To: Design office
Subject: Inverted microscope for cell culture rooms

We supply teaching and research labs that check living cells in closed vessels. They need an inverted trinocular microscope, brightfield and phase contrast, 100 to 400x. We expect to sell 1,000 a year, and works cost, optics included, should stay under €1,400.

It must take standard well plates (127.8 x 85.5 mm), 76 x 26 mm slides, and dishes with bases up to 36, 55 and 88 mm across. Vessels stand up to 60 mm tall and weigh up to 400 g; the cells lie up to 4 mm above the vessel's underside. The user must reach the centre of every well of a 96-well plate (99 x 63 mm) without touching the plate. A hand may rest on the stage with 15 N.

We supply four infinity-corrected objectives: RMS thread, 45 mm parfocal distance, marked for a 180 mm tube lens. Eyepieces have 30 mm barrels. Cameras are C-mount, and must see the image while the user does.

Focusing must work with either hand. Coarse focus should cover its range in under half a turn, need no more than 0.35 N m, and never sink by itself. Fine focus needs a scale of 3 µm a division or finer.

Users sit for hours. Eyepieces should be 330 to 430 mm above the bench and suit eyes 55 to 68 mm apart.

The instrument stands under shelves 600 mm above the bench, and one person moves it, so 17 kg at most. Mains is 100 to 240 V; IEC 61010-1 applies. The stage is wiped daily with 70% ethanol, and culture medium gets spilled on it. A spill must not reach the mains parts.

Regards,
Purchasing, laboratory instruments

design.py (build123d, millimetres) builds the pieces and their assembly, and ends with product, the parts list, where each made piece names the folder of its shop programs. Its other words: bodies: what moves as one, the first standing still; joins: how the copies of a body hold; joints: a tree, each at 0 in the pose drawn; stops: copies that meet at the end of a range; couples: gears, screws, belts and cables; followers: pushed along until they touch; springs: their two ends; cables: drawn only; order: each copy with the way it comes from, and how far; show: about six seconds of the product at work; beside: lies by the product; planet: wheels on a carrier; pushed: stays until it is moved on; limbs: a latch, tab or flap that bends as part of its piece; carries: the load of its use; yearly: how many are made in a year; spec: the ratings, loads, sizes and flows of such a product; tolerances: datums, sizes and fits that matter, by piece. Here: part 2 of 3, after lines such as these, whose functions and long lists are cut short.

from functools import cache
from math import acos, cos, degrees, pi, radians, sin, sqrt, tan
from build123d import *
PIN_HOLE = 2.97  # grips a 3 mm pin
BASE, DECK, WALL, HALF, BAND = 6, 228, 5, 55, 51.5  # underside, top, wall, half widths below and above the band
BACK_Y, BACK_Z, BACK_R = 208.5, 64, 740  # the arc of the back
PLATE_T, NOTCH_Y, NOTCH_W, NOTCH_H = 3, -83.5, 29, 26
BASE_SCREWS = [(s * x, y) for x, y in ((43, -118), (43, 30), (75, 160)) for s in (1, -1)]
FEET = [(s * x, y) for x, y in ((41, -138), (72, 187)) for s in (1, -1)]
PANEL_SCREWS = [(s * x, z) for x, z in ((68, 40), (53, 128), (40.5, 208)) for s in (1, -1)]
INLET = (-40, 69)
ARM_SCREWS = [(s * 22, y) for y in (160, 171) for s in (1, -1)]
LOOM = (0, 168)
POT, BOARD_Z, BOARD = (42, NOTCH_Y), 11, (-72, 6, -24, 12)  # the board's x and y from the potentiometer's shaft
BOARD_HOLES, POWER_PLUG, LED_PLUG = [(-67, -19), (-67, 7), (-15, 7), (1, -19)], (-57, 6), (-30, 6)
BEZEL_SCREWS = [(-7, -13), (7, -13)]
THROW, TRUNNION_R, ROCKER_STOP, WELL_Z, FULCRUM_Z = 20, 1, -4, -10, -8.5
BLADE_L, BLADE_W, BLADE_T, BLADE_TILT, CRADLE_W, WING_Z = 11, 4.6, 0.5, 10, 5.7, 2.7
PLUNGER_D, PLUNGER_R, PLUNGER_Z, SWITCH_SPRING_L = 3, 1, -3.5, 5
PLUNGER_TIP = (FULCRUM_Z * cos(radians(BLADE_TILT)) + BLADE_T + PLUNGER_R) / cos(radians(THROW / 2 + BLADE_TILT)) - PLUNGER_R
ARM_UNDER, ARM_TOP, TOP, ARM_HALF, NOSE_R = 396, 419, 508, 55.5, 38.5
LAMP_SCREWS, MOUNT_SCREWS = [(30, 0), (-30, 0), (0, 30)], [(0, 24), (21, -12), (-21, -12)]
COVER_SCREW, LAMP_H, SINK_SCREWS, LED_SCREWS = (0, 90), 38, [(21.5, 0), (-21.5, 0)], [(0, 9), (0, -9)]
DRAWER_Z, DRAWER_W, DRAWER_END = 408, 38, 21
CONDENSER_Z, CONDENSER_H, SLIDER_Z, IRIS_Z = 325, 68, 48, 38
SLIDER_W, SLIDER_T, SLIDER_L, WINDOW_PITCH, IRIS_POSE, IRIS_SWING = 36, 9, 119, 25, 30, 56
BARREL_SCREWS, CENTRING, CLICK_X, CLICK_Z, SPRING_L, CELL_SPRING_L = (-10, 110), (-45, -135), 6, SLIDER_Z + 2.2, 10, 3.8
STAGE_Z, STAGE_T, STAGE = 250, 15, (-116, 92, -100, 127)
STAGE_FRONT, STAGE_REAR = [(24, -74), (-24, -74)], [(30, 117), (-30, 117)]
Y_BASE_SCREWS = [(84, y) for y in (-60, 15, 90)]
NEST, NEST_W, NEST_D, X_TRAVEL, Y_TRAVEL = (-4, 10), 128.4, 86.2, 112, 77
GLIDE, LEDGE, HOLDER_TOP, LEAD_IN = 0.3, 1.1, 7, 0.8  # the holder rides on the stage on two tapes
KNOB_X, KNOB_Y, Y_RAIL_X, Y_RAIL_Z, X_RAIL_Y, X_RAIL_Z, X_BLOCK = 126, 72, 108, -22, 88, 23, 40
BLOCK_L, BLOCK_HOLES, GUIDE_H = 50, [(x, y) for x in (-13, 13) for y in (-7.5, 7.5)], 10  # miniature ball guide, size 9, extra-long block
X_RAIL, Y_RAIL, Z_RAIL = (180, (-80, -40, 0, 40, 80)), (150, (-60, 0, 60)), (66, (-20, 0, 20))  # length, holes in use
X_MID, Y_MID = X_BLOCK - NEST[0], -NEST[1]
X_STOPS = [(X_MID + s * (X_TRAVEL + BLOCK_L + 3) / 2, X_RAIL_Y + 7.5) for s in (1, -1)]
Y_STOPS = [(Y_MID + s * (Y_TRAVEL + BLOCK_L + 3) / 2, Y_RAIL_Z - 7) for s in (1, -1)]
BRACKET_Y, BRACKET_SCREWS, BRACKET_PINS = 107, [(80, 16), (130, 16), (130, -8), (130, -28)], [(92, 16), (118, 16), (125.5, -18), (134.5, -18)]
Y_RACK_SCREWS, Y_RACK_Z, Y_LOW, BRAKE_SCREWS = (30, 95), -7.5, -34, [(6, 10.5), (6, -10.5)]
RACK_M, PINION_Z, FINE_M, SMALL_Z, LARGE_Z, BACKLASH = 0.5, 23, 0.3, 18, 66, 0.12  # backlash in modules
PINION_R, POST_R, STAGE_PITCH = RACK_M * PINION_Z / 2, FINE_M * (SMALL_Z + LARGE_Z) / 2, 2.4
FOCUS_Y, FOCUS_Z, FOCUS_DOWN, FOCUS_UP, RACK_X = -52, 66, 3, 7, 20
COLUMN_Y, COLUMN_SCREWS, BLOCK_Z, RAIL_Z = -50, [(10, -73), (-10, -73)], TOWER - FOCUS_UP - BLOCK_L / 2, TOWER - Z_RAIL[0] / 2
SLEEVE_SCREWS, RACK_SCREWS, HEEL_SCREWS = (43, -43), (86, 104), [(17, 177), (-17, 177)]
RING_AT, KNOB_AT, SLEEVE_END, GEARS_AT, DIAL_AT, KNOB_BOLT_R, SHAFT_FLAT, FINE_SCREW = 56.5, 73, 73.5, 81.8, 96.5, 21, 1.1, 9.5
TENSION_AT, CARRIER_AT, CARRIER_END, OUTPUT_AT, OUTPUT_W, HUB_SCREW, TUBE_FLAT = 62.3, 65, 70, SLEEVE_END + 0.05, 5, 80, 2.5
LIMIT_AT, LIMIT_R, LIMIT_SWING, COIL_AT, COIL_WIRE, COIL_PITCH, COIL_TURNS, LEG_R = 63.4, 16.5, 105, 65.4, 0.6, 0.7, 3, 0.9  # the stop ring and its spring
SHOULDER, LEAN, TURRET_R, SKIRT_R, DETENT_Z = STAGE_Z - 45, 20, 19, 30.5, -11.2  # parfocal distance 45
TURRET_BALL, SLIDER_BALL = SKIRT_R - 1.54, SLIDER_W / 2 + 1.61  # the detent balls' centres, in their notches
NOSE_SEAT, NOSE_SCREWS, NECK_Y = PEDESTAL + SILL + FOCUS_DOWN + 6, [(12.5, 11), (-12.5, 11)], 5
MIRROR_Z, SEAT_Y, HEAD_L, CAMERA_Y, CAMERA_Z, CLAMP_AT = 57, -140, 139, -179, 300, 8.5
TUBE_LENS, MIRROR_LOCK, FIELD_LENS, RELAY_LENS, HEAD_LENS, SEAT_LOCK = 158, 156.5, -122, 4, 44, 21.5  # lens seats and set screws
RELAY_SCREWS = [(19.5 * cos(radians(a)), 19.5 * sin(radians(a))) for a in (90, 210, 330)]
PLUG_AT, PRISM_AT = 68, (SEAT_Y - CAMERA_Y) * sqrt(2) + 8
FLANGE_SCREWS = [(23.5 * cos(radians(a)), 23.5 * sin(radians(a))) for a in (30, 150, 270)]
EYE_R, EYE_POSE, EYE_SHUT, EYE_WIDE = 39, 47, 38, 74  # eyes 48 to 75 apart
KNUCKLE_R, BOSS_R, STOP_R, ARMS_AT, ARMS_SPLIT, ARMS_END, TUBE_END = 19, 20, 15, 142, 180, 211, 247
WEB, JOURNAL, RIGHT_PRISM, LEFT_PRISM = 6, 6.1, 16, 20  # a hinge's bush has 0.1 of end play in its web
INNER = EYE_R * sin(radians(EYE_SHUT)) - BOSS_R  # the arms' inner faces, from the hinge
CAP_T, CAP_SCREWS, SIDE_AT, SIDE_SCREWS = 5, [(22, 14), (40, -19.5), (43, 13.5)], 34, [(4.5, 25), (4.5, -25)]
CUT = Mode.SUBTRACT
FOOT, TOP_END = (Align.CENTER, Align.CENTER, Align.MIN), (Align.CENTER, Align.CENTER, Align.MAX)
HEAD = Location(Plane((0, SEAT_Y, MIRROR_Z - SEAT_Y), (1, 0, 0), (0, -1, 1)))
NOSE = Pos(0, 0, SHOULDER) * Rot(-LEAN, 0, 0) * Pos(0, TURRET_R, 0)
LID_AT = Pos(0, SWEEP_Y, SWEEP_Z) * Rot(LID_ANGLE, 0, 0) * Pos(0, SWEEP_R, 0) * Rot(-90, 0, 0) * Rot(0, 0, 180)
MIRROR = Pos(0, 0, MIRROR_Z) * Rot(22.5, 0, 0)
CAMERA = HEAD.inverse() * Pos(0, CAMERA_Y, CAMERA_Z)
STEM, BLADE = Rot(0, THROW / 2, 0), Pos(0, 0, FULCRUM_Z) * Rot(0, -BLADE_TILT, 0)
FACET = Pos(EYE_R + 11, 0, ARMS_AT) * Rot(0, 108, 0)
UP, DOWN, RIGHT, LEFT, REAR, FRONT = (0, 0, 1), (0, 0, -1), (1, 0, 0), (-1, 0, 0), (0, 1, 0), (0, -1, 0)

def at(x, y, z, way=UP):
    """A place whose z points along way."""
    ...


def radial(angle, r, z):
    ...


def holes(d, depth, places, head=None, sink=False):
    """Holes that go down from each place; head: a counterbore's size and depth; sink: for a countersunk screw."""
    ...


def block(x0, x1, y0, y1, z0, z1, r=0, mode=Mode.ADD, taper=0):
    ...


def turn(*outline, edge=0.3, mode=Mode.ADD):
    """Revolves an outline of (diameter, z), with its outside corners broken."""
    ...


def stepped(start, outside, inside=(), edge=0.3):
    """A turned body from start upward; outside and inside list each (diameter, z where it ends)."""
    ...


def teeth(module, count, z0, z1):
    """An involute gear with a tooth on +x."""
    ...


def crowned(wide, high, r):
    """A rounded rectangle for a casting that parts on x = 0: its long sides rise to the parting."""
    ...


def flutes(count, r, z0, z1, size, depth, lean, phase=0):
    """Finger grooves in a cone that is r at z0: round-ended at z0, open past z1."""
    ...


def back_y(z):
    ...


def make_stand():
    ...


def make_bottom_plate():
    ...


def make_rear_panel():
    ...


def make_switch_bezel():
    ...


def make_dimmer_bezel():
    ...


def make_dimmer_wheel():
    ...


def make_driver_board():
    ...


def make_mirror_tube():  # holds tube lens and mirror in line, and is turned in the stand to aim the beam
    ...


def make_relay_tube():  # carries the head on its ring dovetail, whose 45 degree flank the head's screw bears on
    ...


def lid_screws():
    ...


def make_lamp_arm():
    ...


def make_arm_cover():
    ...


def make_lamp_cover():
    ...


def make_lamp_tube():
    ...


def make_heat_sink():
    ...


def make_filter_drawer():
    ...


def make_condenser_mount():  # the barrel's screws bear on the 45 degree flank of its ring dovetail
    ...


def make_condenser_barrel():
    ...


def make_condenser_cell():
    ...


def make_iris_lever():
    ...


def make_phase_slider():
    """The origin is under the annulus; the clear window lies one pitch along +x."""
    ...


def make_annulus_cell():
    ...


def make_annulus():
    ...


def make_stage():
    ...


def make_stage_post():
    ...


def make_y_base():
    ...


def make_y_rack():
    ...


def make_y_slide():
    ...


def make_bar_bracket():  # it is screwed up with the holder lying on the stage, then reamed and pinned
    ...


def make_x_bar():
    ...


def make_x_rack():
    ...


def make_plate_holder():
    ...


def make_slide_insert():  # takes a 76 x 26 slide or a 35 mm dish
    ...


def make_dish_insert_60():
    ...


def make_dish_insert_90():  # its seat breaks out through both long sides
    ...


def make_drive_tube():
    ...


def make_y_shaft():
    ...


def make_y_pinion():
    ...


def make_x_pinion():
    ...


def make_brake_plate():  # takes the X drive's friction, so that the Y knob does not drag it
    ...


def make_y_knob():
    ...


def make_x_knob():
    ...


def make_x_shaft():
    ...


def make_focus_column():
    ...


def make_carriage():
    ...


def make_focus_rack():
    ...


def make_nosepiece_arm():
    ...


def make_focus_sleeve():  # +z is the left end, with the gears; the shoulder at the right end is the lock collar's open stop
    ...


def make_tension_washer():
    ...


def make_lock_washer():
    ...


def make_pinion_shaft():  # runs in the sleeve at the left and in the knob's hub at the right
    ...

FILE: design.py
def make_coarse_tube():  # ties the two coarse knobs together, ahead of the gears
    with BuildPart() as p:
        stepped(-HUB_SCREW - 4, [(5.77, GEARS_AT - 3), (5.83, GEARS_AT)], [(3.2, GEARS_AT)], 0)
        block(TUBE_FLAT, 4, -3, 3, -HUB_SCREW - 5, 4 - HUB_SCREW, mode=CUT)
    return p.part


def make_focus_pinion():
    with BuildPart() as p:
        teeth(RACK_M, PINION_Z, -4, 4)
        holes(8, 8, [Pos(0, 0, 4)], sink=8.6)
    return p.part


def make_output_wheel():  # is pressed on up to the shaft's shoulder
    with BuildPart() as p:
        teeth(FINE_M, LARGE_Z, OUTPUT_AT, OUTPUT_AT + OUTPUT_W)
        holes(7.5, OUTPUT_W, [at(0, 0, OUTPUT_AT, DOWN)], sink=7.7)
    return p.part


def make_gear_pinion(start=-0.35):
    with BuildPart() as p:
        teeth(FINE_M, SMALL_Z, start, STAGE_PITCH)
        stepped(STAGE_PITCH, [(4.53, STAGE_PITCH + 2)], edge=0)
        holes(3, STAGE_PITCH + 2 - start, [Pos(0, 0, STAGE_PITCH + 2)])
    return p.part


def make_output_pinion():  # reaches through the bridge to the output wheel
    return make_gear_pinion(OUTPUT_AT - 0.15 - GEARS_AT)


def make_gear_wheel():
    with BuildPart() as p:
        teeth(FINE_M, LARGE_Z, STAGE_PITCH, STAGE_PITCH + 2)
        holes(4.5, 2, [at(0, 0, STAGE_PITCH, DOWN)], sink=4.9)
    return p.part


def make_input_pinion():
    with BuildPart() as p:
        teeth(FINE_M, SMALL_Z, -0.35, 4)
        holes(2.95, 5, [at(0, 0, -0.35, DOWN)], sink=3.5)
    return p.part


def knob_bolts(z):
    return [Rot(0, 0, a) * Pos(KNOB_BOLT_R, 0, z) for a in (60, 180, 300)]


def make_gear_carrier():
    with BuildPart() as p:
        stepped(CARRIER_AT, [(49.97, CARRIER_END)], [(12, CARRIER_END)])
        holes(3, 5, knob_bolts(CARRIER_END))
        holes(4, 5, [Pos(POST_R, 0, CARRIER_END)])
    return p.part


def make_gear_bridge():  # joins the carrier to the coarse tube over the output wheel, and bears the fine shaft
    top = GEARS_AT + 2
    with BuildPart() as p:
        stepped(CARRIER_END - 1.5, [(52, KNOB_AT), (30, top)], [(50, CARRIER_END), (22, GEARS_AT - 3), (3, top)], 0.2)
        holes(5.8, 3.5, [at(0, 0, GEARS_AT - 3, DOWN)])
        holes(3.4, 3, knob_bolts(KNOB_AT))
        holes(8, top - CARRIER_END, [Pos(POST_R, 0, top)])
    return p.part


def make_gear_post():
    end = GEARS_AT + 3 * STAGE_PITCH + 2.2
    with BuildPart() as p:
        stepped(CARRIER_AT + 0.5, [(4.03, OUTPUT_AT - 0.2), (2.97, end), (2.3, end + 0.65), (2.97, end + 1.8)], edge=0.2)
    return p.part


def make_thrust_washer():
    with BuildPart() as p:
        stepped(0, [(20.5, 1)], [(12.3, 1)], 0)
    return p.part


def make_friction_washer():
    with BuildPart() as p:
        stepped(0, [(26, 1)], [(12.3, 1)], 0)
    return p.part


def make_stop_ring():  # goes round with the knob until the lock collar clamps it; its pin is then the coarse knobs' upper limit
    with BuildPart() as p:
        stepped(LIMIT_AT, [(46, LIMIT_AT + 1.5), (40, 67.6)], [(17, LIMIT_AT + 2), (26, 67.6)])
        holes(PIN_HOLE, 5, [Pos(-LIMIT_R, 0, 67.6)])
        holes(1, 2, [Pos(KNOB_BOLT_R, LEG_R, LIMIT_AT + 1.5)])
    return p.part


def make_knob_hub():
    with BuildPart() as p:
        stepped(58, [(13.97, 68.1), (50, KNOB_AT), (16, 86), (7, DIAL_AT - 0.7)], [(3, DIAL_AT - 0.7)])
        holes(5.8, 27, [at(0, 0, 58, DOWN)], (8, 10.5))
        holes(3, 5, knob_bolts(KNOB_AT))
        holes(4, 6, [radial(0, 8, HUB_SCREW)])
        holes(1, 5, [Pos(KNOB_BOLT_R, -LEG_R, KNOB_AT)])
        stop_slot(68.1, 180, LIMIT_SWING, UP, LIMIT_R)
    return p.part


def make_fine_shaft():
    with BuildPart() as p:
        Cylinder(2.97 / 2, 2 * DIAL_AT + 25)
        for s in (1, -1):
            block(SHAFT_FLAT, 2, -2, 2, *sorted((s * (DIAL_AT - 1), s * 120)), mode=CUT)
    return p.part


def focus_ring(hub_end):
    """A fluted ring with an M20 x 1 hub, inside the builder that calls it."""
    turn((20, RING_AT), (58.5, RING_AT), (59.2, RING_AT + 1), (60, 71), (54, 71), (53.4, RING_AT + 2.8), (26.4, RING_AT + 2.8), (26, hub_end), (20, hub_end), edge=0)
    with PolarLocations(43.9, 14):
        with Locations((0, 0, RING_AT)):
            Cone(15.2, 14.6, 71 - RING_AT, align=FOOT, mode=CUT)


def make_tension_ring():
    with BuildPart() as p:
        focus_ring(TENSION_AT)
    return p.part


def make_lock_collar():
    with BuildPart() as p:
        focus_ring(LIMIT_AT - 1.25)
        with BuildSketch(Plane.XY.offset(71)):
            with Locations((0, 33)):
                SlotOverall(11, 4, rotation=90)
        extrude(amount=-10, taper=2)
    return p.part


def coarse_moulding():
    end = DIAL_AT - 0.5
    with BuildPart() as p:
        turn((52, KNOB_AT), (57, KNOB_AT), (54, end - 1), (52, end), (9, end), (9, end - 2.5), (49, end - 2.5), edge=0)
        for place in knob_bolts(KNOB_AT):
            with BuildSketch(place):
                with Locations((0.6, 0)):
                    SlotOverall(11.4, 10)
            extrude(amount=end - KNOB_AT - 1, taper=-0.6)
        flutes(12, 28.1, KNOB_AT + 7, end + 2, 5, 0.9, 3.5, 15)
        with Locations(*knob_bolts(KNOB_AT + 3)):
            Cone(3, 3.4, end - KNOB_AT - 3, align=FOOT, mode=CUT)
        holes(3.4, 3, knob_bolts(KNOB_AT + 3))
    return p.part


def make_coarse_knob():
    with BuildPart() as p:
        add(coarse_moulding())
        holes(2.5, 4, [radial(0, 28.5, HUB_SCREW)])  # a key reaches the hub's screw
    return p.part


def fine_moulding(dial):
    with BuildPart() as p:
        turn((0, 16.5), (23.5, 16.5), (25, 15.7), (28, 3.6), (43, 2), (52, 2), (52.2, 0), (42, 0), (24, 1.8), (20.6, 14.3), (7.4, 14.3), (7, 0), (0, 0), edge=0)
        block(2, 11.9, -2.4, 2.4, 4.5, 14.5, taper=-1)  # carries the set screw
        flutes(10, 13.7, 7, 18, 2.5, 0.7, 6.5)
        Cone(1.8, 1.6, 6, align=FOOT, mode=CUT)
        holes(3.05, 13, [at(0, 0, 0, DOWN)])
        if dial:
            with BuildSketch(Plane.XY.offset(2)):  # 100 divisions of 2 micrometres
                for count, length in ((100, 2), (20, 3.5)):
                    with PolarLocations(25.4, count):
                        Rectangle(length, 0.5, align=(Align.MAX, Align.CENTER))
            extrude(amount=-0.25, mode=CUT)
    return p.part


def make_fine_knob(dial=False):
    with BuildPart() as p:
        add(fine_moulding(dial))
        holes(2.5, 13.3, [radial(0, 14, FINE_SCREW)])
    return p.part


def make_fine_dial():
    return make_fine_knob(True)


# ---- Nosepiece

def objective_places():
    return [Rot(0, 0, 90 * k) * Pos(0, -TURRET_R) * Rot(LEAN, 0, 0) for k in range(4)]


def make_turret():
    with BuildPart() as p:
        turn((6, -8.2), (2 * SKIRT_R, -8.2), (2 * SKIRT_R, -14.2), (67, -14.2), (70, -12), (70, -4.2), (12.6, 6.2), (12.6, 3.1), (6, 3.1))
        holes(20.32, 20, [place * Pos(0, 0, 5) for place in objective_places()], (24.6, 5))  # RMS nosepiece thread, 20.32 x 0.706
        holes(3, 11, [Rot(0, 0, 10 * k) * at(35.9, 0, -14.5, DOWN) for k in range(36)])
        holes(3, 6.3, [Rot(0, 0, 45 + 90 * k) * at(SKIRT_R - 0.75, 0, -14.5, DOWN) for k in range(4)])
    return p.part


@cache
def nosepiece_blank():
    with BuildPart() as p:
        with BuildSketch(Plane.XZ):
            with BuildLine():
                Polyline((22, -38), (0, -38), (0, -8.2), (SKIRT_R - 0.3, -8.2), (SKIRT_R - 0.3, -14.6), (27, -14.6))
                RadiusArc((27, -14.6), (22, -38), 60)
            make_face()
        revolve(axis=Axis.Z)
    return p.part


def make_nosepiece_base():
    seat = NOSE.inverse() * Pos(0, 0, NOSE_SEAT)
    with BuildPart() as p:
        add(nosepiece_blank())
        with BuildSketch(Plane(seat)):
            Rectangle(120, 120)
        extrude(amount=-30, mode=CUT)
        with BuildSketch(Plane(seat)):
            Rectangle(120, 120)
            with Locations((0, NECK_Y)):
                Circle(19, mode=CUT)
        extrude(amount=2, mode=CUT)
        holes(15, 35, [seat * Rot(180, 0, 0)])
        holes(3, 10, [seat * at(x, y, 0, DOWN) for x, y in NOSE_SCREWS])
        holes(5, 12.5, [Pos(0, 0, -8.2)])
        holes(4.01, SKIRT_R - TURRET_BALL + 2 + SPRING_L, [radial(45, SKIRT_R, DETENT_Z)])  # reamed: the ball's side play is the objective's
    return p.part


# ---- Head

def head_section(w, inset=0):
    k = w / HEAD_L
    return Pos(0, 0, w) * crowned(102 - 22 * k - 2 * inset, 80 - 18 * k - 2 * inset, 9 + 3 * k - inset)


@cache
def head_outside(stock=0):
    with BuildPart() as p:
        loft([head_section(-stock), head_section(HEAD_L + stock)])
        with Locations(CAMERA * Pos(0, 0, stock)):
            Cone(29, 25 - stock / 14, 56 + stock, align=TOP_END)
    return p.part


@cache
def head_room():
    with BuildPart() as p:
        loft([head_section(9, WALL), head_section(HEAD_L - 8, WALL)])
        block(-31, 31, -45, 45, 0, 26, mode=CUT)
        with Locations(CAMERA):
            Cylinder(23, 16, align=TOP_END, mode=CUT)
        with Locations(CAMERA * Pos(0, 0, 4)):
            Cylinder(15.5, 55, align=TOP_END)
        stepped(-4, [(36, 30), (28, HEAD_L + 4)], edge=0)
    return p.part


def make_head_housing():
    with BuildPart() as p:
        add(head_outside())
        add(head_room(), mode=CUT)
        holes(40, 27, [at(0, 0, 0, DOWN)], (50, 17))
        holes(38, 9, [Pos(0, 0, HEAD_L)])
        holes(3, 9, [Pos(x, y, HEAD_L) for x, y in FLANGE_SCREWS])
        holes(36, 13, [CAMERA])
        holes(52, 8, [CAMERA * Pos(0, 0, 8)])
        holes(5, 17, [at(0, -41, CLAMP_AT, FRONT)])
        holes(4, 22, [at(0, 41, SEAT_LOCK, REAR)], (4.5, 11))
        holes(9, 9, [at(-48, 0, PLUG_AT, LEFT)], (13, 3.2))
    return p.part


def make_prism_seat():  # is turned in the housing to aim the camera's beam, then locked
    top = PRISM_AT + 5
    with BuildPart() as p:
        stepped(15, [(49, 17), (39.95, 26), (39.5, top)], [(26, HEAD_LENS), (15, top)])
        holes(23, PRISM_AT - 6 - HEAD_LENS, [at(0, 0, HEAD_LENS, DOWN)])
        block(-8.05, 8.05, -25, 25, PRISM_AT, top, mode=CUT)  # the prism is bonded by its sides
        block(-7, 7, -25, 25, PRISM_AT - 0.5, top, mode=CUT)  # air under the face that reflects
    return p.part


def make_camera_tube():
    with BuildPart() as p:
        stepped(-8, [(36, -2.3), (34, 0), (48, 57)], [(30, 4), (40, 57)])
        holes(3, 5, [radial(-90, 24, 53.5)])
    return p.part


def make_clamp_ring():
    with BuildPart() as p:
        stepped(50, [(39.95, 57), (51, 67)], [(36, 67)], 0.6)
        holes(4, 8.5, [radial(90, 25.5, 62)])
    return p.part


def make_camera_adapter():  # C-mount male, 25.4 x 0.794, 4 long
    with BuildPart() as p:
        stepped(58, [(35.95, 59.5), (33, 64.5), (35.95, 67), (48, 73), (32, 91), (24.2, 92.3), (25.4, 95)], [(21, 95)])
    return p.part


def make_hinge_flange():
    with BuildPart() as p:
        stepped(ARMS_AT - WEB, [(37.9, HEAD_L), (56, ARMS_AT)], [(27.2, ARMS_AT - WEB + 0.6), (22, ARMS_AT)])
        holes(3.4, 3, [Pos(x, y, ARMS_AT) for x, y in FLANGE_SCREWS], sink=6.9)
        holes(PIN_HOLE, 4.5, [Pos(0, STOP_R, ARMS_AT)])
    return p.part


def make_hinge_bush():
    with BuildPart() as p:
        stepped(-2, [(32, 0), (21.96, JOURNAL), (18.8, JOURNAL + 1.5), (20, JOURNAL + 4.8)], [(16, JOURNAL + 4.8)])
        holes(2, 2, [Pos(s * 14, 0, -2) * Rot(180, 0, 0) for s in (1, -1)])
    return p.part


def inner_face(side):
    """The middle of an eyepiece arm's flat inner face. The arm reaches along +x; side is 1 on the right, -1 on the left."""
    return Rot(0, 0, -side * EYE_SHUT) * at(SIDE_AT, side * INNER, (ARMS_AT + ARMS_END) / 2 + 2, (0, -side, 0))


@cache
def arm_plan(side, knuckle):
    shut = Rot(0, 0, -side * EYE_SHUT)
    with BuildSketch() as s:
        Circle(KNUCKLE_R)
        with Locations((EYE_R, 0)):
            Circle(BOSS_R)
        lean = (BOSS_R - KNUCKLE_R) / EYE_R
        outward = Vector(-lean, side * sqrt(1 - lean ** 2))
        corner = [(shut * Pos(t, side * n)).position for t, n in ((0, INNER), (48, INNER), (50.4, INNER + BOSS_R - 3))]
        Polygon(*[outward * KNUCKLE_R, *corner, Vector(EYE_R, 0), Vector(EYE_R, 0) + outward * BOSS_R][::side], align=None)
        fillet(s.vertices().sort_by_distance(corner[1])[0], 5)
        if knuckle:
            fillet(s.vertices().sort_by_distance((shut * Pos(KNUCKLE_R, side * INNER)).position)[0], 6.5)
        else:
            Circle(KNUCKLE_R + 0.5, mode=CUT)
            Rectangle(18, 60, mode=CUT)
    return s.sketch


def stop_slot(z, start, sweep, way, r=STOP_R):
    with BuildSketch(Plane.XY.offset(z)) as s:
        SlotArc(CenterArc((0, 0), r, start + 0.3, sweep - 0.6, mode=Mode.PRIVATE), 3.2)
    extrude(s.sketch, 2.2, dir=way, mode=CUT)


def eyepiece_arm(side, start, knuckle):
    extrude(Pos(0, 0, start) * arm_plan(side, False), ARMS_END - start, dir=UP)
    extrude(Pos(0, 0, knuckle[0]) * arm_plan(side, True), knuckle[1] - knuckle[0], dir=UP)
    with Locations(FACET):
        Box(90, 90, 20, align=FOOT, mode=CUT)
    holes(2.5, 8, [Pos(x, side * y, ARMS_END) for x, y in CAP_SCREWS[:2]])
    holes(2, 6, [inner_face(side) * Pos(x, y) for x, y in SIDE_SCREWS])
    holes(8, 15, [inner_face(side) * Pos(-3, -19)])  # to bond the prism


def prism_pocket(size, z0, z1):
    """Its side walls line the prism up"""
    block(-size / 2 - 3.5, EYE_R + size / 2 + 3, -size / 2 - 0.05, size / 2 + 0.05, z0, z1, 3.2, CUT)


def make_right_arm():
    low = ARMS_AT + CAP_T
    with BuildPart() as p:
        eyepiece_arm(1, low, (low, ARMS_SPLIT))
        prism_pocket(RIGHT_PRISM, low, low + RIGHT_PRISM + 1)
        holes(20, 17, [Pos(0, 0, ARMS_SPLIT)])
        holes(22, ARMS_END - low - RIGHT_PRISM - 1, [Pos(EYE_R, 0, ARMS_END)])
        holes(PIN_HOLE, 6, [Pos(-STOP_R, 0, ARMS_SPLIT)])
        holes(2.5, 8, [at(x, y, low, DOWN) for x, y in CAP_SCREWS])
    return p.part


def make_left_arm():
    with BuildPart() as p:
        eyepiece_arm(-1, ARMS_AT + 0.3, (ARMS_SPLIT, ARMS_END))
        prism_pocket(LEFT_PRISM, ARMS_END - LEFT_PRISM - 2, ARMS_END)
        holes(33, ARMS_END - ARMS_SPLIT - WEB, [Pos(0, 0, ARMS_END)])
        holes(22, WEB, [Pos(0, 0, ARMS_SPLIT + WEB)], (27.2, 0.6))
        stop_slot(ARMS_SPLIT, 180 + 2 * EYE_SHUT, 2 * (EYE_WIDE - EYE_SHUT), UP)
    return p.part


def arm_cap(side):
    """It shifts by 0.35 each way under its screws, to collimate the eyepiece."""
    with BuildPart() as p:
        extrude(arm_plan(side, side < 0), CAP_T / 2, dir=UP)
        with BuildSketch(Plane.XY.offset(CAP_T / 2)):
            add(arm_plan(side, side < 0))
            offset(amount=-0.6)
        extrude(amount=CAP_T / 2, dir=UP)
        holes(30, CAP_T, [Pos(EYE_R, 0, CAP_T)])
        holes(3.2, CAP_T, [Pos(x, side * y, CAP_T) for x, y in CAP_SCREWS[:2]], (5.4, 2.6))
    return p.part


def make_right_cap():
    return arm_cap(1)


def make_left_cap():
    return arm_cap(-1)


def make_pivot_plate():
    with BuildPart() as p:
        extrude(arm_plan(1, True), CAP_T, dir=UP)
        block(EYE_R + 12, 80, -40, 40, 0, CAP_T, mode=CUT)
        holes(20, CAP_T, [Pos(0, 0, CAP_T)])
        holes(2.8, CAP_T, [at(x, y, 0, DOWN) for x, y in CAP_SCREWS], sink=5.8)
        stop_slot(0, 180 - EYE_WIDE, EYE_WIDE - EYE_SHUT, UP)
    return p.part


def make_side_cover():
    with BuildPart() as p:
        block(-9, 9, -31, 31, 0, 1, 1)
        holes(2.4, 1, [Pos(x, y, 1) for x, y in SIDE_SCREWS])
    return p.part


def make_eyepiece_tube():  # takes a 30 mm eyepiece
    top = ARMS_END + CAP_T
    with BuildPart() as p:
        stepped(ARMS_END + 0.2, [(30, top - 1.5), (28.6, top), (36, TUBE_END)], [(23, top + 7), (30, TUBE_END)])
        holes(2.5, 4, [radial(0, 18, TUBE_END - 6)])
    return p.part


def make_eyecup():
    with BuildPart() as p:
        with BuildSketch(Plane.XZ):
            with BuildLine():
                Polyline((19.4, 23), (19, 17), (16.5, 12), (16.5, 10), (17.6, 10), (17.6, 0), (20.4, 0))
                ThreePointArc((20.4, 0), (21.6, 3), (22, 7))
                Polyline((22, 7), (21.4, 23), (19.4, 23))
            make_face()
        revolve(axis=Axis.Z)
        with Locations(Pos(0, 0, 17) * Rot(0, -11, 0)):
            Box(60, 60, 20, align=FOOT, mode=CUT)
    return p.part


def make_filter_glass():
    with BuildPart() as p:
        Cylinder(16, 2, align=FOOT)
    return p.part


def make_slider_spring():
    return washer(3, 3.8, SPRING_L)


def make_turret_spring():
    return washer(2.7, 3.8, SPRING_L)


def make_cell_spring():
    return washer(1.8, 2.4, CELL_SPRING_L)


def make_ring_spring():
    high = COIL_TURNS * COIL_PITCH
    with BuildPart() as p:
        stepped(-COIL_WIRE / 2, [(2 * KNOB_BOLT_R + COIL_WIRE, high + COIL_WIRE / 2)], [(2 * KNOB_BOLT_R - COIL_WIRE, high + COIL_WIRE / 2)], 0)
        with Locations(at(KNOB_BOLT_R, LEG_R, 0, DOWN), Pos(KNOB_BOLT_R, -LEG_R, high)):
            Cylinder(COIL_WIRE / 2 - 0.01, LEG_R + 2 * COIL_WIRE, align=FOOT)
    return p.part


# ---- Bought parts

def screw(d, length, head):
    """Socket screws: "cap" ISO 4762, "button" ISO 7380, "sunk" ISO 10642, "set" ISO 4026, "cone" ISO 4027."""
    crown = {"cap": [(1.5 * d + 1, 0), (1.5 * d + 1, d)], "button": [(1.9 * d, 0), (1.9 * d, 0.15 * d), (1.5 * d, 0.42 * d), (0.9 * d, 0.55 * d)],
             "sunk": [(2.24 * d, 0)], "set": [], "cone": []}[head]
    neck = -0.62 * d if head == "sunk" else 0
    top, tip = crown[-1][1] if crown else 0, 1 if head == "cone" else 0.76 * d
    with BuildPart() as p:
        turn((0, -length), (tip, -length), (d, (d - tip) / 2 - length), (d, neck), *crown, (0, top), edge=0)
        with BuildSketch(Plane.XY.offset(top)):
            RegularPolygon({"cap": 0.4, "set": 0.25, "cone": 0.25}.get(head, 0.32) * d, 6, major_radius=False)
        extrude(amount=-0.4 * d, mode=CUT)
    return p.part


def turned(start, outside, inside=(), edge=0):
    with BuildPart() as p:
        stepped(start, outside, inside, edge)
    return p.part


def washer(bore, outside, thick=0.5):
    return turned(0, [(outside, thick)], [(bore, thick)])


def ribbed(d, length, bore, flange=1):
    """A push-in bush or plug for a hole of d, with its ribs as fitted; its flange lies on z = 0."""
    ribs = [step for k in (0, 1) for z in [2.2 * k - length] for step in ((d - 0.6, z + 1), (d + 0.1, z + 2.2))]
    return turned(-length, [*ribs, (d - 0.6, 0), (d + 3, flange)], [(bore, flange)], 0.3 * (not bore))


def e_clip(groove, outside, thick):
    with BuildPart() as p:
        stepped(0, [(outside, thick)], [(groove, thick)], 0)
        block(0, outside, -0.42 * groove, 0.42 * groove, 0, thick, mode=CUT)
    return p.part


def circlip():
    with BuildPart() as p:
        stepped(0, [(20.6, 1)], [(16.2, 1)], 0)
        block(8.3, 11.9, -3.5, 3.5, 0, 1, 1)
        block(0, 12, -0.5, 0.5, 0, 1, mode=CUT)
    return p.part


def lens(d, thick=4):
    with BuildPart() as p:
        with BuildSketch(Plane.XZ):
            with BuildLine():
                Polyline((0, thick + d / 16), (0, 0), (d / 2, 0), (d / 2, thick))
                TangentArc((0, thick + d / 16), (d / 2, thick), tangent=(1, 0))
            make_face()
        revolve(axis=Axis.Z)
    return p.part


def cuboid(*sizes, r=0):
    with BuildPart() as p:
        block(*sizes, r)
    return p.part


def rhomboid(size, splits=False):
    """Two parallel faces carry the beam from the hinge's axis out to an eyepiece; splits: a wedge on its inner end lets half go on."""
    half = size / 2
    with BuildPart() as p:
        with BuildSketch(Plane.XZ):
            Polygon((-half, 0), (EYE_R - half, 0), (EYE_R + half - 0.5, size - 0.5), (EYE_R + half - 0.5, size), (-half if splits else half, size), align=None)
        extrude(amount=half, both=True)
    return p.part


def camera_prism():
    """Passes half of the beam, and turns half by 45 degrees up the camera tube; its length makes both paths equal."""
    with BuildPart() as p:
        with BuildSketch(Plane.YZ):
            Polygon((-8, 0), (18, 0), (18, 1.3), (8, 11.3), (8, 49), (-8, 49), align=None)
        extrude(amount=8, both=True)
    return p.part


def rail_section(length, play=0):
    with BuildSketch(Plane.YZ) as s:
        Rectangle(9 + 2 * play, 6.5 + play, align=(Align.CENTER, Align.MIN))
        with Locations((4.5, 4.5), (-4.5, 4.5)):
            Circle(1.2 - play, mode=CUT)
    return extrude(s.sketch, length / 2, both=True, mode=Mode.PRIVATE)


def rail_holes(length):
    return [x for x in range(-80, 81, 20) if abs(x) < length / 2 - 5]


def rail(length):
    with BuildPart() as p:
        add(rail_section(length))
        holes(4, 7, [Pos(x, 0, 6.5) for x in rail_holes(length)])
    return p.part


def guide_block():
    with BuildPart() as p:
        block(-BLOCK_L / 2, BLOCK_L / 2, -10, 10, 2, GUIDE_H)
        add(rail_section(BLOCK_L, 0.02), mode=CUT)
        holes(3, 3, [Pos(x, y, GUIDE_H) for x, y in BLOCK_HOLES])
    return p.part


def objective(working_distance):
    tip = 45 - 1.2 - working_distance  # made to look through a vessel's floor of 1.2
    with BuildPart() as p:  # RMS objective thread, 20.32 x 0.706
        turn((14, -4.5), (20.32, -4.5), (20.32, 0), (24, 0), (24, 3), (23, 3), (23, 26), (24, 26), (24, tip - 8), (19, tip - 5),
             (15, tip - 4), (10, tip), (5, tip), (5, tip - 0.6), (0, tip - 0.6), (0, 0), (14, 0), edge=0)
    return p.part


def eyepiece():
    with BuildPart() as p:
        stepped(-24, [(29.95, 0), (36, 33)], edge=0.4)
        holes(24, 3, [Pos(0, 0, 33)], (30, 1))
        holes(22, 14, [at(0, 0, -24, DOWN)])
    return p.part


def iris_housing():
    with BuildPart() as p:
        stepped(-4, [(49.9, 4)], [(28, -2), (42, 1.8), (18, 2.2), (28, 4)], 0)
        block(-30, 30, -30, -9, -1.7, 1.7, mode=CUT)
    return p.part


def iris_ring():
    with BuildPart() as p:
        stepped(-1.95, [(41.95, 1.75)], [(30, 1.75)], 0)
        holes(2, 7, [radial(0, 21, 0)])
    return p.part


def adapter():  # lies on its back, with its pins up; its lead is not drawn
    with BuildPart() as p:
        block(-21, 21, -36, 36, 0, 28, 4)
        with Locations((9.5, 14, 28), (-9.5, 14, 28)):
            Cylinder(2, 19, align=FOOT)
    return p.part


def inlet():
    with BuildPart() as p:
        block(-7.5, 7.5, -7.5, 7.5, 0, 2, 2)
        block(-5.85, 5.85, -5.85, 5.85, -14, 0)
        block(-6.5, 6.5, -2.5, 2.5, -5, -2.15)
        holes(6.3, 11, [Pos(0, 0, 2)])
        Cylinder(1, 10, align=TOP_END)
    return p.part


def switch_body():
    with BuildPart() as p:
        block(-10.5, 10.5, -7.5, 7.5, 0, 2)
        block(-9.5, 9.5, -6.35, 6.35, -11, 0)
        block(-3.9, 3.9, -2.4, 2.4, -17, -11)
        block(-10.1, 10.1, -2.5, 2.5, -4, -1.55)
        block(-8.5, 8.5, -5.2, 5.2, ROCKER_STOP, 2, mode=CUT)
        Cylinder(TRUNNION_R + 0.025, 12, rotation=(90, 0, 0), mode=CUT)
        block(-BLADE_L / 2 - 0.7, BLADE_L / 2 + 0.7, -BLADE_W / 2 - 0.1, BLADE_W / 2 + 0.1, WELL_Z, ROCKER_STOP, mode=CUT)
        block(-0.6, 0.6, -3.3, 3.3, WELL_Z, ROCKER_STOP, mode=CUT)  # takes the blade's tabs
        with BuildSketch(Plane.XZ):  # the middle terminal's edge, between the fixed contact at +x and a dead rest
            Polygon((-1, WELL_Z), (1, WELL_Z), (0, FULCRUM_Z), align=None)
            inner, outer = (Vector(x, WING_Z).rotate(Axis.Z, -BLADE_TILT) + Vector(0, FULCRUM_Z) for x in (BLADE_L / 2 - 1.5, BLADE_L / 2))
            Polygon((inner.X, WELL_Z), (outer.X, WELL_Z), outer, inner, align=None)
            mirror(about=Plane.YZ)
        extrude(amount=BLADE_W / 2, both=True)
    return p.part


def switch_rocker():  # a heel lands on the body's ledge at each end of the throw
    with BuildPart() as p:
        with BuildSketch(Plane.XZ):
            Polygon(Vector(-7.2, ROCKER_STOP).rotate(Axis.Z, -THROW), (7.2, ROCKER_STOP), (8, -0.8), (7.4, 2.6), (0, 2.8), (-6.2, 5.2), align=None)
        extrude(amount=5.15, both=True)
        Cylinder(TRUNNION_R, 11.8, rotation=(90, 0, 0))
        with Locations(STEM):  # the stem that guides the plunger
            Cylinder(2.2, 6.5, align=TOP_END)
        holes(PLUNGER_D + 0.1, 9, [STEM * Pos(0, 0, PLUNGER_Z + SWITCH_SPRING_L)])
    return p.part


def switch_plunger():
    with BuildPart() as p:
        turn((0, PLUNGER_TIP + PLUNGER_R), (2 * PLUNGER_R, PLUNGER_TIP + PLUNGER_R), (PLUNGER_D, PLUNGER_TIP + 1.5), (PLUNGER_D, PLUNGER_Z), (0, PLUNGER_Z), edge=0)
        with Locations((0, 0, PLUNGER_TIP + PLUNGER_R)):
            Sphere(PLUNGER_R)
    return p.part


def switch_blade():  # a cradle with two wings; the rocker's stem forces it over if the contact sticks
    inner, outer, top = CRADLE_W / 2, CRADLE_W / 2 + BLADE_T, WING_Z + BLADE_T
    with BuildPart() as p:
        with BuildSketch(Plane.XZ):
            Polygon((0, 0), (outer, 0), (outer, WING_Z), (BLADE_L / 2, WING_Z), (BLADE_L / 2, top), (inner, top), (inner, BLADE_T), (0, BLADE_T), align=None)
            mirror(about=Plane.YZ)
        extrude(amount=BLADE_W / 2, both=True)
        block(-0.5, 0.5, -3.2, 3.2, 0, BLADE_T)
    return p.part


def pot_shaft():
    with BuildPart() as p:
        stepped(6.8, [(6, 15)], edge=0)
        block(1.5, 4, -4, 4, 8, 16, mode=CUT)
    return p.part


def led():
    with BuildPart() as p:
        block(-9, 9, -12, 12, -1.6, 0)
        stepped(-2.6, [(10, -1.6)], edge=0)
        holes(2.8, 2, [Pos(x, y) for x, y in LED_SCREWS])
    return p.part


def ball():
    with BuildPart() as p:
        Sphere(2)
    return p.part


# ---- Where the groups stand

PLATE = Pos(0, 0, BASE - PLATE_T)
LAMP, CONDENSER, TABLE = Pos(0, 0, ARM_TOP), Pos(0, 0, CONDENSER_Z), Pos(0, 0, STAGE_Z)
SLIDER, DRIVE = CONDENSER * Pos(0, 0, SLIDER_Z + 0.05), TABLE * Pos(KNOB_X, KNOB_Y)
LEFT_END, RIGHT_END = at(0, FOCUS_Y, FOCUS_Z, LEFT), at(0, FOCUS_Y, FOCUS_Z, RIGHT)
GEARS = [LEFT_END * Pos(r, 0, GEARS_AT + k * STAGE_PITCH) * Rot(0, 0, a) for k, r, a in ((0, POST_R, 90), (1, 0, 0), (2, POST_R, 90))]
RIGHT_ARM, LEFT_ARM = HEAD * Rot(0, 0, EYE_POSE - 90), HEAD * Rot(0, 0, -EYE_POSE - 90)
EYES = [RIGHT_ARM * Pos(EYE_R, 0), LEFT_ARM * Pos(EYE_R, 0)]
SIDES = [RIGHT_ARM * inner_face(1), LEFT_ARM * inner_face(-1)]
X_GUIDE, Y_GUIDE = TABLE * at(0, X_RAIL_Y, X_RAIL_Z, DOWN), TABLE * at(Y_RAIL_X, 0, Y_RAIL_Z, RIGHT)
Z_GUIDE = Location(Plane((0, COLUMN_Y, 0), UP, REAR))
SWITCH = at(-HALF, NOTCH_Y, BASE + NOTCH_H / 2, LEFT)
CLICK, BALL_Z = NOSE * radial(45, 0, DETENT_Z), CONDENSER_Z + CLICK_Z
FLIP = Rot(180, 0, 0)
BEZEL_FEET = [PLATE * at(s * (HALF + v), NOTCH_Y + u, 0, DOWN) for s in (1, -1) for u, v in BEZEL_SCREWS]
DRAWER = Pos(0, 0, DRAWER_Z + 0.05)  # it lies on the paint of its way
BENCH = [Pos(160, 140 + 92 * k) for k in range(3)]  # the inserts lie on the bench

if __name__ == "__main__":
    screw, washer, lens = cache(screw), cache(washer), cache(lens)
    pinion, wheel, coarse, bush, cover = make_gear_pinion(), make_gear_wheel(), make_coarse_knob(), make_hinge_bush(), make_side_cover()

    tube, cup, ocular, post, slide, bearing_ball = make_eyepiece_tube(), make_eyecup(), eyepiece(), make_stage_post(), guide_block(), ball()
    foot, standoff, stop_pin, swing_pin = turned(-3, [(20, 0)]), washer(3, 4.2, 8), turned(0, [(3, 10)], edge=0.3), turned(0, [(3, 5)], edge=0.3)
    clinch_nut = turned(-0.9, [(4.2, 0), (6.3, 1.5)], [(3, 1.5)])
    assembly = Compound(children=[
        make_stand(),  # Stand-1
        PLATE * make_bottom_plate(),  # Bottom plate-1
        *[PLATE * Pos(x, y) * foot for x, y in FEET],  # Foot
        *[PLATE * at(x, y, 0, DOWN) * screw(4, 10, "button") for x, y in BASE_SCREWS],  # Base screw
        make_rear_panel(),  # Rear panel-1
        *[at(x, back_y(z) - 0.6, z, REAR) * screw(3, 8, "button") for x, z in PANEL_SCREWS],  # Panel screw
        at(INLET[0], BACK_Y - 0.5, INLET[1], REAR) * Rot(0, 0, 180) * inlet(),  # Power inlet-1
        Pos(-HALF, NOTCH_Y, BASE) * Rot(0, 0, 90) * make_switch_bezel(),  # Switch bezel-1
        Pos(HALF, NOTCH_Y, BASE) * Rot(0, 0, -90) * make_dimmer_bezel(),  # Dimmer bezel-1
        *[place * screw(3, 6, "button") for place in BEZEL_FEET],  # Bezel screw
        *[Pos(s * (HALF + v), NOTCH_Y + u, BASE + 1.5) * clinch_nut for s in (1, -1) for u, v in BEZEL_SCREWS],  # Bezel nut
        SWITCH * switch_body(),  # Power switch-1
        SWITCH * switch_rocker(),  # Switch rocker-1
        SWITCH * STEM * Pos(0, 0, PLUNGER_Z) * washer(2, 2.8, SWITCH_SPRING_L),  # Switch spring-1
        SWITCH * STEM * switch_plunger(),  # Switch plunger-1
        SWITCH * BLADE * switch_blade(),  # Switch blade-1
        *[PLATE * Pos(POT[0] + x, POT[1] + y) * standoff for x, y in BOARD_HOLES],  # Standoff
        Pos(*POT, BOARD_Z) * make_driver_board(),  # Driver board-1
        *[Pos(POT[0] + x, POT[1] + y, BOARD_Z + 1.6) * screw(3, 6, "button") for x, y in BOARD_HOLES],  # Board screw
        Pos(*POT, BOARD_Z + 1.6) * cuboid(-6.5, 5.5, -4.9, 4.9, 0, 6.8),  # Potentiometer-1
        Pos(*POT, BOARD_Z + 1.6) * pot_shaft(),  # Potentiometer shaft-1
        Pos(*POT, BOARD_Z + 11) * make_dimmer_wheel(),  # Dimmer wheel-1
        make_mirror_tube(),  # Mirror tube-1
        at(25.975, 0, MIRROR_LOCK, RIGHT) * screw(4, 10, "set"),  # Mirror screw-1
        MIRROR * turned(-4, [(28, 0)]),  # Mirror-1
        Pos(0, 0, TUBE_LENS) * lens(25.9),  # Tube lens-1
        HEAD * make_relay_tube(),  # Relay tube-1
        HEAD * at(0, 0, FIELD_LENS, DOWN) * lens(25.9),  # Field lens-1
        HEAD * Pos(0, 0, RELAY_LENS) * lens(25.9),  # Relay lens-1
        *[HEAD * Pos(x, y, 10.5) * screw(3, 16, "cap") for x, y in RELAY_SCREWS],  # Relay screw

        make_lamp_arm(),  # Lamp arm-1
        Pos(*LOOM, DECK + 11) * ribbed(12, 21, 8),  # Cable bush-1
        LAMP * Pos(0, 60) * ribbed(10, 9, 7),  # Arm bush-1
        *[Pos(x, y, DECK + 9) * screw(5, 16, "cap") for x, y in ARM_SCREWS],  # Arm screw
        LID_AT * make_arm_cover(),  # Arm cover-1
        *[LID_AT * place * screw(3, 6, "button") for place in lid_screws()],  # Arm cover screw
        LAMP * make_lamp_tube(),  # Lamp tube-1
        LAMP * radial(90, 25, LAMP_H - 6) * ribbed(6, 7, 4.2),  # Lamp bush-1
        *[LAMP * Pos(x, y, 4) * screw(3, 8, "cap") for x, y in LAMP_SCREWS],  # Lamp screw
        LAMP * at(0, 0, 20.4, DOWN) * lens(33.9, 8),  # Collector lens-1
        LAMP * Pos(0, 0, LAMP_H) * make_heat_sink(),  # Heat sink-1
        *[LAMP * Pos(x, y, LAMP_H + 6) * screw(3, 12, "cap") for x, y in SINK_SCREWS],  # Sink screw
        LAMP * Pos(0, 0, LAMP_H) * led(),  # LED-1
        *[LAMP * at(x, y, LAMP_H - 1.6, DOWN) * screw(2.5, 6, "button") for x, y in LED_SCREWS],  # LED screw
        LAMP * make_lamp_cover(),  # Lamp cover-1
        LAMP * Pos(*COVER_SCREW, 2.5) * washer(3.2, 7),  # Lamp cover washer-1
        LAMP * Pos(*COVER_SCREW, 3) * screw(3, 8, "button"),  # Lamp cover screw-1
        DRAWER * make_filter_drawer(),  # Filter drawer-1
        DRAWER * Pos(0, 0, 7.5) * make_filter_glass(),  # Filter glass-1

        CONDENSER * Pos(0, 0, CONDENSER_H) * make_condenser_mount(),  # Condenser mount-1
        *[CONDENSER * at(x, y, CONDENSER_H - 5, DOWN) * screw(3, 12, "cap") for x, y in MOUNT_SCREWS],  # Mount screw
        CONDENSER * make_condenser_barrel(),  # Condenser barrel-1
        *[CONDENSER * radial(a, 34.8, CONDENSER_H - 5) * screw(4, 6, "cone") for a in BARREL_SCREWS],  # Barrel screw
        CONDENSER * Pos(0, 0, IRIS_Z) * iris_housing(),  # Iris housing-1
        CONDENSER * Pos(0, 0, IRIS_Z) * Rot(0, 0, IRIS_POSE - 90) * iris_ring(),  # Iris ring-1
        CONDENSER * radial(IRIS_POSE - 90, 0, IRIS_Z) * make_iris_lever(),  # Iris lever-1
        CONDENSER * make_condenser_cell(),  # Condenser cell-1
        CONDENSER * Pos(0, 0, 3) * lens(44.9, 12),  # Condenser lens-1
        SLIDER * make_phase_slider(),  # Phase slider-1
        SLIDER * Pos(0, 0, 1.5) * make_annulus_cell(),  # Annulus cell-1
        SLIDER * Pos(0, 0, 6.5) * make_annulus(),  # Annulus-1
        *[SLIDER * radial(a, 16.5, SLIDER_T / 2) * screw(3, 6, "set") for a in CENTRING],  # Centring screw
        SLIDER * radial(90, 10.5, SLIDER_T / 2) * make_cell_spring(),  # Cell spring-1
        SLIDER * radial(90, 13.5 + CELL_SPRING_L, SLIDER_T / 2) * screw(3, 3, "set"),  # Cell spring screw-1
        Pos(CLICK_X, SLIDER_BALL, BALL_Z) * bearing_ball,  # Detent ball-1
        at(CLICK_X, SLIDER_BALL + 2, BALL_Z, REAR) * make_slider_spring(),  # Slider spring-1
        at(CLICK_X, SLIDER_BALL + SPRING_L + 6, BALL_Z, REAR) * screw(5, 4, "set"),  # Detent screw-1

        TABLE * make_stage(),  # Stage-1
        *[Pos(x, y, DECK) * post for x, y in STAGE_REAR],  # Stage post
        *[TABLE * Pos(x, y, -5.5) * screw(5, 20, "cap") for x, y in STAGE_FRONT],  # Stage front screw
        *[TABLE * Pos(x, y, -5.5) * screw(5, 25, "cap") for x, y in STAGE_REAR],  # Stage rear screw
        TABLE * make_y_base(),  # Y base-1
        *[TABLE * at(x, y, -24, DOWN) * screw(4, 16, "cap") for x, y in Y_BASE_SCREWS],  # Y base screw
        Y_GUIDE * Pos(Y_MID, 0) * rail(Y_RAIL[0]),  # Y rail-1
        *[Y_GUIDE * at(Y_MID + y, 0, -7, DOWN) * screw(4, 12, "cap") for y in Y_RAIL[1]],  # Y rail screw
        Y_GUIDE * slide,  # Y block-1
        *[TABLE * at(Y_RAIL_X - 5, y, z, RIGHT) * stop_pin for y, z in Y_STOPS],  # Stop pin
        TABLE * at(KNOB_X - PINION_R, KNOB_Y, Y_RACK_Z, RIGHT) * make_y_rack(),  # Y rack-1
        *[TABLE * at(Y_RAIL_X - 8, y, Y_RACK_Z, LEFT) * screw(3, 12, "cap") for y in Y_RACK_SCREWS],  # Y rack screw
        TABLE * make_y_slide(),  # Y slide-1
        *[Y_GUIDE * Pos(y, z, GUIDE_H + 7.5) * screw(3, 10, "cap") for y, z in BLOCK_HOLES],  # Y slide screw
        TABLE * Pos(0, BRACKET_Y) * make_bar_bracket(),  # Bar bracket-1
        *[TABLE * at(x, BRACKET_Y + 5, z, REAR) * screw(4, 10, "cap") for x, z in BRACKET_SCREWS],  # Bracket screw
        *[TABLE * at(x, BRACKET_Y - 5, z, REAR) * turned(0, [(3, 12)], edge=0.3) for x, z in BRACKET_PINS],  # Bracket pin
        TABLE * make_x_bar(),  # X bar-1
        X_GUIDE * Pos(X_MID, 0) * rail(X_RAIL[0]),  # X rail-1
        *[X_GUIDE * at(X_MID + x, 0, -4, DOWN) * screw(4, 10, "sunk") for x in X_RAIL[1]],  # X rail screw
        X_GUIDE * Pos(X_BLOCK, 0) * slide,  # X block-1
        *[TABLE * at(x, y, 27, DOWN) * stop_pin for x, y in X_STOPS],  # Stop pin
        TABLE * at(KNOB_X, KNOB_Y + PINION_R, 10, FRONT) * make_x_rack(),  # X rack-1
        TABLE * make_plate_holder(),  # Plate holder-1
        *[TABLE * Pos(NEST[0], NEST[1] + y) * cuboid(-59, 59, -4, 4, 0, GLIDE) for y in (-50, 50)],  # Glide tape
        *[TABLE * at(X_BLOCK + x, X_RAIL_Y + y, 1.45, DOWN) * screw(3, 14, "sunk") for x, y in BLOCK_HOLES],  # Holder screw
        DRIVE * make_drive_tube(),  # Drive tube-1
        DRIVE * make_y_shaft(),  # Y shaft-1
        DRIVE * Rot(0, 0, 180) * make_y_pinion(),  # Y pinion-1
        DRIVE * Pos(0, 0, -158.7) * washer(8.4, 16),  # Y wave washer-1
        DRIVE * make_y_knob(),  # Y knob-1
        DRIVE * radial(90, 12, -170) * screw(3, 8, "set"),  # Y knob screw-1
        DRIVE * make_x_shaft(),  # X shaft-1
        DRIVE * Rot(0, 0, 90) * make_x_pinion(),  # X pinion-1
        DRIVE * washer(7.3, 10),  # X wave washer-1
        DRIVE * make_brake_plate(),  # Brake plate-1
        DRIVE * Pos(0, 0, -2.7) * e_clip(6, 12, 0.7),  # Pinion clip-1
        *[DRIVE * Pos(x, y, -0.1) * screw(2.5, 10, "sunk") for x, y in BRAKE_SCREWS],  # Brake screw
        DRIVE * make_x_knob(),  # X knob-1
        DRIVE * radial(90, 10, -196) * screw(3, 8, "set"),  # X knob screw-1
        BENCH[0] * make_slide_insert(),  # Slide insert-1
        BENCH[1] * make_dish_insert_60(),  # Dish insert 60-1
        BENCH[2] * make_dish_insert_90(),  # Dish insert 90-1
        Pos(-150, 160) * adapter(),  # Mains adapter-1

        make_focus_column(),  # Focus column-1
        *[Pos(x, y, STAGE_Z - STAGE_T - 18) * screw(5, 20, "cap") for x, y in COLUMN_SCREWS],  # Column screw
        Z_GUIDE * Pos(RAIL_Z, 0) * rail(Z_RAIL[0]),  # Focus rail-1
        *[Z_GUIDE * at(RAIL_Z + z, 0, -5, DOWN) * screw(4, 10, "cap") for z in Z_RAIL[1]],  # Focus rail screw
        Z_GUIDE * Pos(BLOCK_Z, 0) * slide,  # Focus block-1
        make_carriage(),  # Carriage-1
        *[Z_GUIDE * Pos(BLOCK_Z + z, x, GUIDE_H + 3.5) * screw(3, 6, "cap") for z, x in BLOCK_HOLES],  # Carriage screw
        Location(Plane((RACK_X, FOCUS_Y + PINION_R, FOCUS_Z), UP, FRONT)) * make_focus_rack(),  # Focus rack-1
        *[at(RACK_X, COLUMN_Y + GUIDE_H + 3.5, z, REAR) * screw(3, 8, "cap") for z in RACK_SCREWS],  # Focus rack screw
        make_nosepiece_arm(),  # Nosepiece arm-1
        *[at(x, COLUMN_Y + GUIDE_H, z, FRONT) * screw(4, 16, "cap") for x, z in HEEL_SCREWS],  # Heel screw
        LEFT_END * make_focus_sleeve(),  # Focus sleeve-1
        *[at(x, FOCUS_Y, FOCUS_Z - 17, DOWN) * screw(4, 6, "set") for x in SLEEVE_SCREWS],  # Sleeve screw
        LEFT_END * make_pinion_shaft(),  # Pinion shaft-1
        LEFT_END * Pos(0, 0, -RACK_X) * make_focus_pinion(),  # Focus pinion-1
        RIGHT_END * make_knob_hub(),  # Knob hub-1
        RIGHT_END * radial(0, TUBE_FLAT + 5, HUB_SCREW) * screw(4, 5, "set"),  # Hub screw-1
        LEFT_END * make_output_wheel(),  # Output wheel-1
        LEFT_END * make_tension_ring(),  # Tension ring-1
        LEFT_END * Pos(0, 0, CARRIER_AT - 2) * make_tension_washer(),  # Tension washer-1
        RIGHT_END * make_lock_collar(),  # Lock collar-1
        RIGHT_END * Pos(0, 0, LIMIT_AT - 1) * make_lock_washer(),  # Lock washer-1
        RIGHT_END * make_stop_ring(),  # Stop ring-1
        RIGHT_END * Pos(-LIMIT_R, 0, 64) * turned(0, [(3, 6)], edge=0.3),  # Limit pin-1
        RIGHT_END * Pos(0, 0, LIMIT_AT + 2) * circlip(),  # Circlip-1
        RIGHT_END * Pos(0, 0, COIL_AT) * make_ring_spring(),  # Ring spring-1
        LEFT_END * Pos(0, 0, CARRIER_AT - 2.5) * washer(13, 24),  # Tension wave washer-1
        LEFT_END * Pos(0, 0, CARRIER_AT - 1) * make_friction_washer(),  # Friction washer-1
        LEFT_END * Pos(0, 0, CARRIER_END) * make_thrust_washer(),  # Thrust washer-1
        LEFT_END * make_gear_carrier(),  # Gear carrier-1
        LEFT_END * make_gear_bridge(),  # Gear bridge-1
        LEFT_END * make_coarse_tube(),  # Coarse tube-1
        LEFT_END * Pos(0, 0, CARRIER_END + 1) * Rot(0, 0, 90) * e_clip(10, 20, 1.2),  # Sleeve clip-1
        LEFT_END * Pos(POST_R, 0) * make_gear_post(),  # Gear post-1
        GEARS[0] * make_output_pinion(),  # Output pinion-1
        *[place * pinion for place in GEARS[1:]],  # Gear pinion
        *[place * wheel for place in GEARS],  # Gear wheel
        LEFT_END * Pos(POST_R, 0, GEARS_AT + 3 * STAGE_PITCH + 2.2) * e_clip(2.3, 6, 0.6),  # Post clip-1
        LEFT_END * Pos(0, 0, GEARS_AT + 3 * STAGE_PITCH) * make_input_pinion(),  # Input pinion-1
        LEFT_END * make_fine_shaft(),  # Fine shaft-1
        *[end * coarse for end in (LEFT_END * Rot(0, 0, 120), RIGHT_END)],  # Coarse knob
        *[LEFT_END * place * screw(3, 10, "cap") for place in knob_bolts(KNOB_AT + 3)],  # Bridge screw
        *[RIGHT_END * place * screw(3, 8, "cap") for place in knob_bolts(KNOB_AT + 3)],  # Knob screw
        RIGHT_END * Pos(0, 0, DIAL_AT - 0.5) * washer(3.2, 7),  # Fine wave washer-1
        LEFT_END * Pos(0, 0, DIAL_AT) * make_fine_dial(),  # Fine dial-1
        RIGHT_END * Pos(0, 0, DIAL_AT) * make_fine_knob(),  # Fine knob-1
        *[end * radial(0, SHAFT_FLAT + 10, DIAL_AT + FINE_SCREW) * screw(2.5, 10, "set") for end in (LEFT_END, RIGHT_END)],  # Fine knob screw

        NOSE * make_nosepiece_base(),  # Nosepiece base-1
        *[at(x, y, NOSE_SEAT - 5.85, DOWN) * screw(3, 14, "sunk") for x, y in NOSE_SCREWS],  # Nosepiece screw
        NOSE * make_turret(),  # Turret-1
        NOSE * Pos(0, 0, 3.3) * washer(6.4, 12),  # Turret wave washer-1
        NOSE * turned(-17.7, [(5, -8.2), (5.99, 3.8), (10, 8.3)], edge=0.4),  # Turret pivot-1
        CLICK * Pos(0, 0, TURRET_BALL) * bearing_ball,  # Detent ball-2
        CLICK * Pos(0, 0, TURRET_BALL - 2 - SPRING_L) * make_turret_spring(),  # Turret spring-1
        NOSE * objective_places()[0] * objective(4.3),  # Objective 10x phase-1
        NOSE * objective_places()[1] * objective(8),  # Objective 20x-1
        NOSE * objective_places()[2] * objective(3.5),  # Objective 40x-1
        NOSE * objective_places()[3] * objective(4.3),  # Objective 10x-1

        HEAD * make_head_housing(),  # Head housing-1
        HEAD * at(0, -35.3, CLAMP_AT, FRONT) * screw(5, 12, "cone"),  # Head screw-1
        HEAD * at(-44.8, 0, PLUG_AT, LEFT) * ribbed(9, 5, 0, 2),  # Side plug-1
        HEAD * make_prism_seat(),  # Prism seat-1
        HEAD * at(0, 29.975, SEAT_LOCK, REAR) * screw(4, 10, "set"),  # Seat screw-1
        HEAD * at(0, 0, HEAD_LENS, DOWN) * lens(25.9),  # Head lens-1
        HEAD * Pos(0, 0, PRISM_AT) * camera_prism(),  # Splitter prism-1
        HEAD * CAMERA * make_camera_tube(),  # Camera tube-1
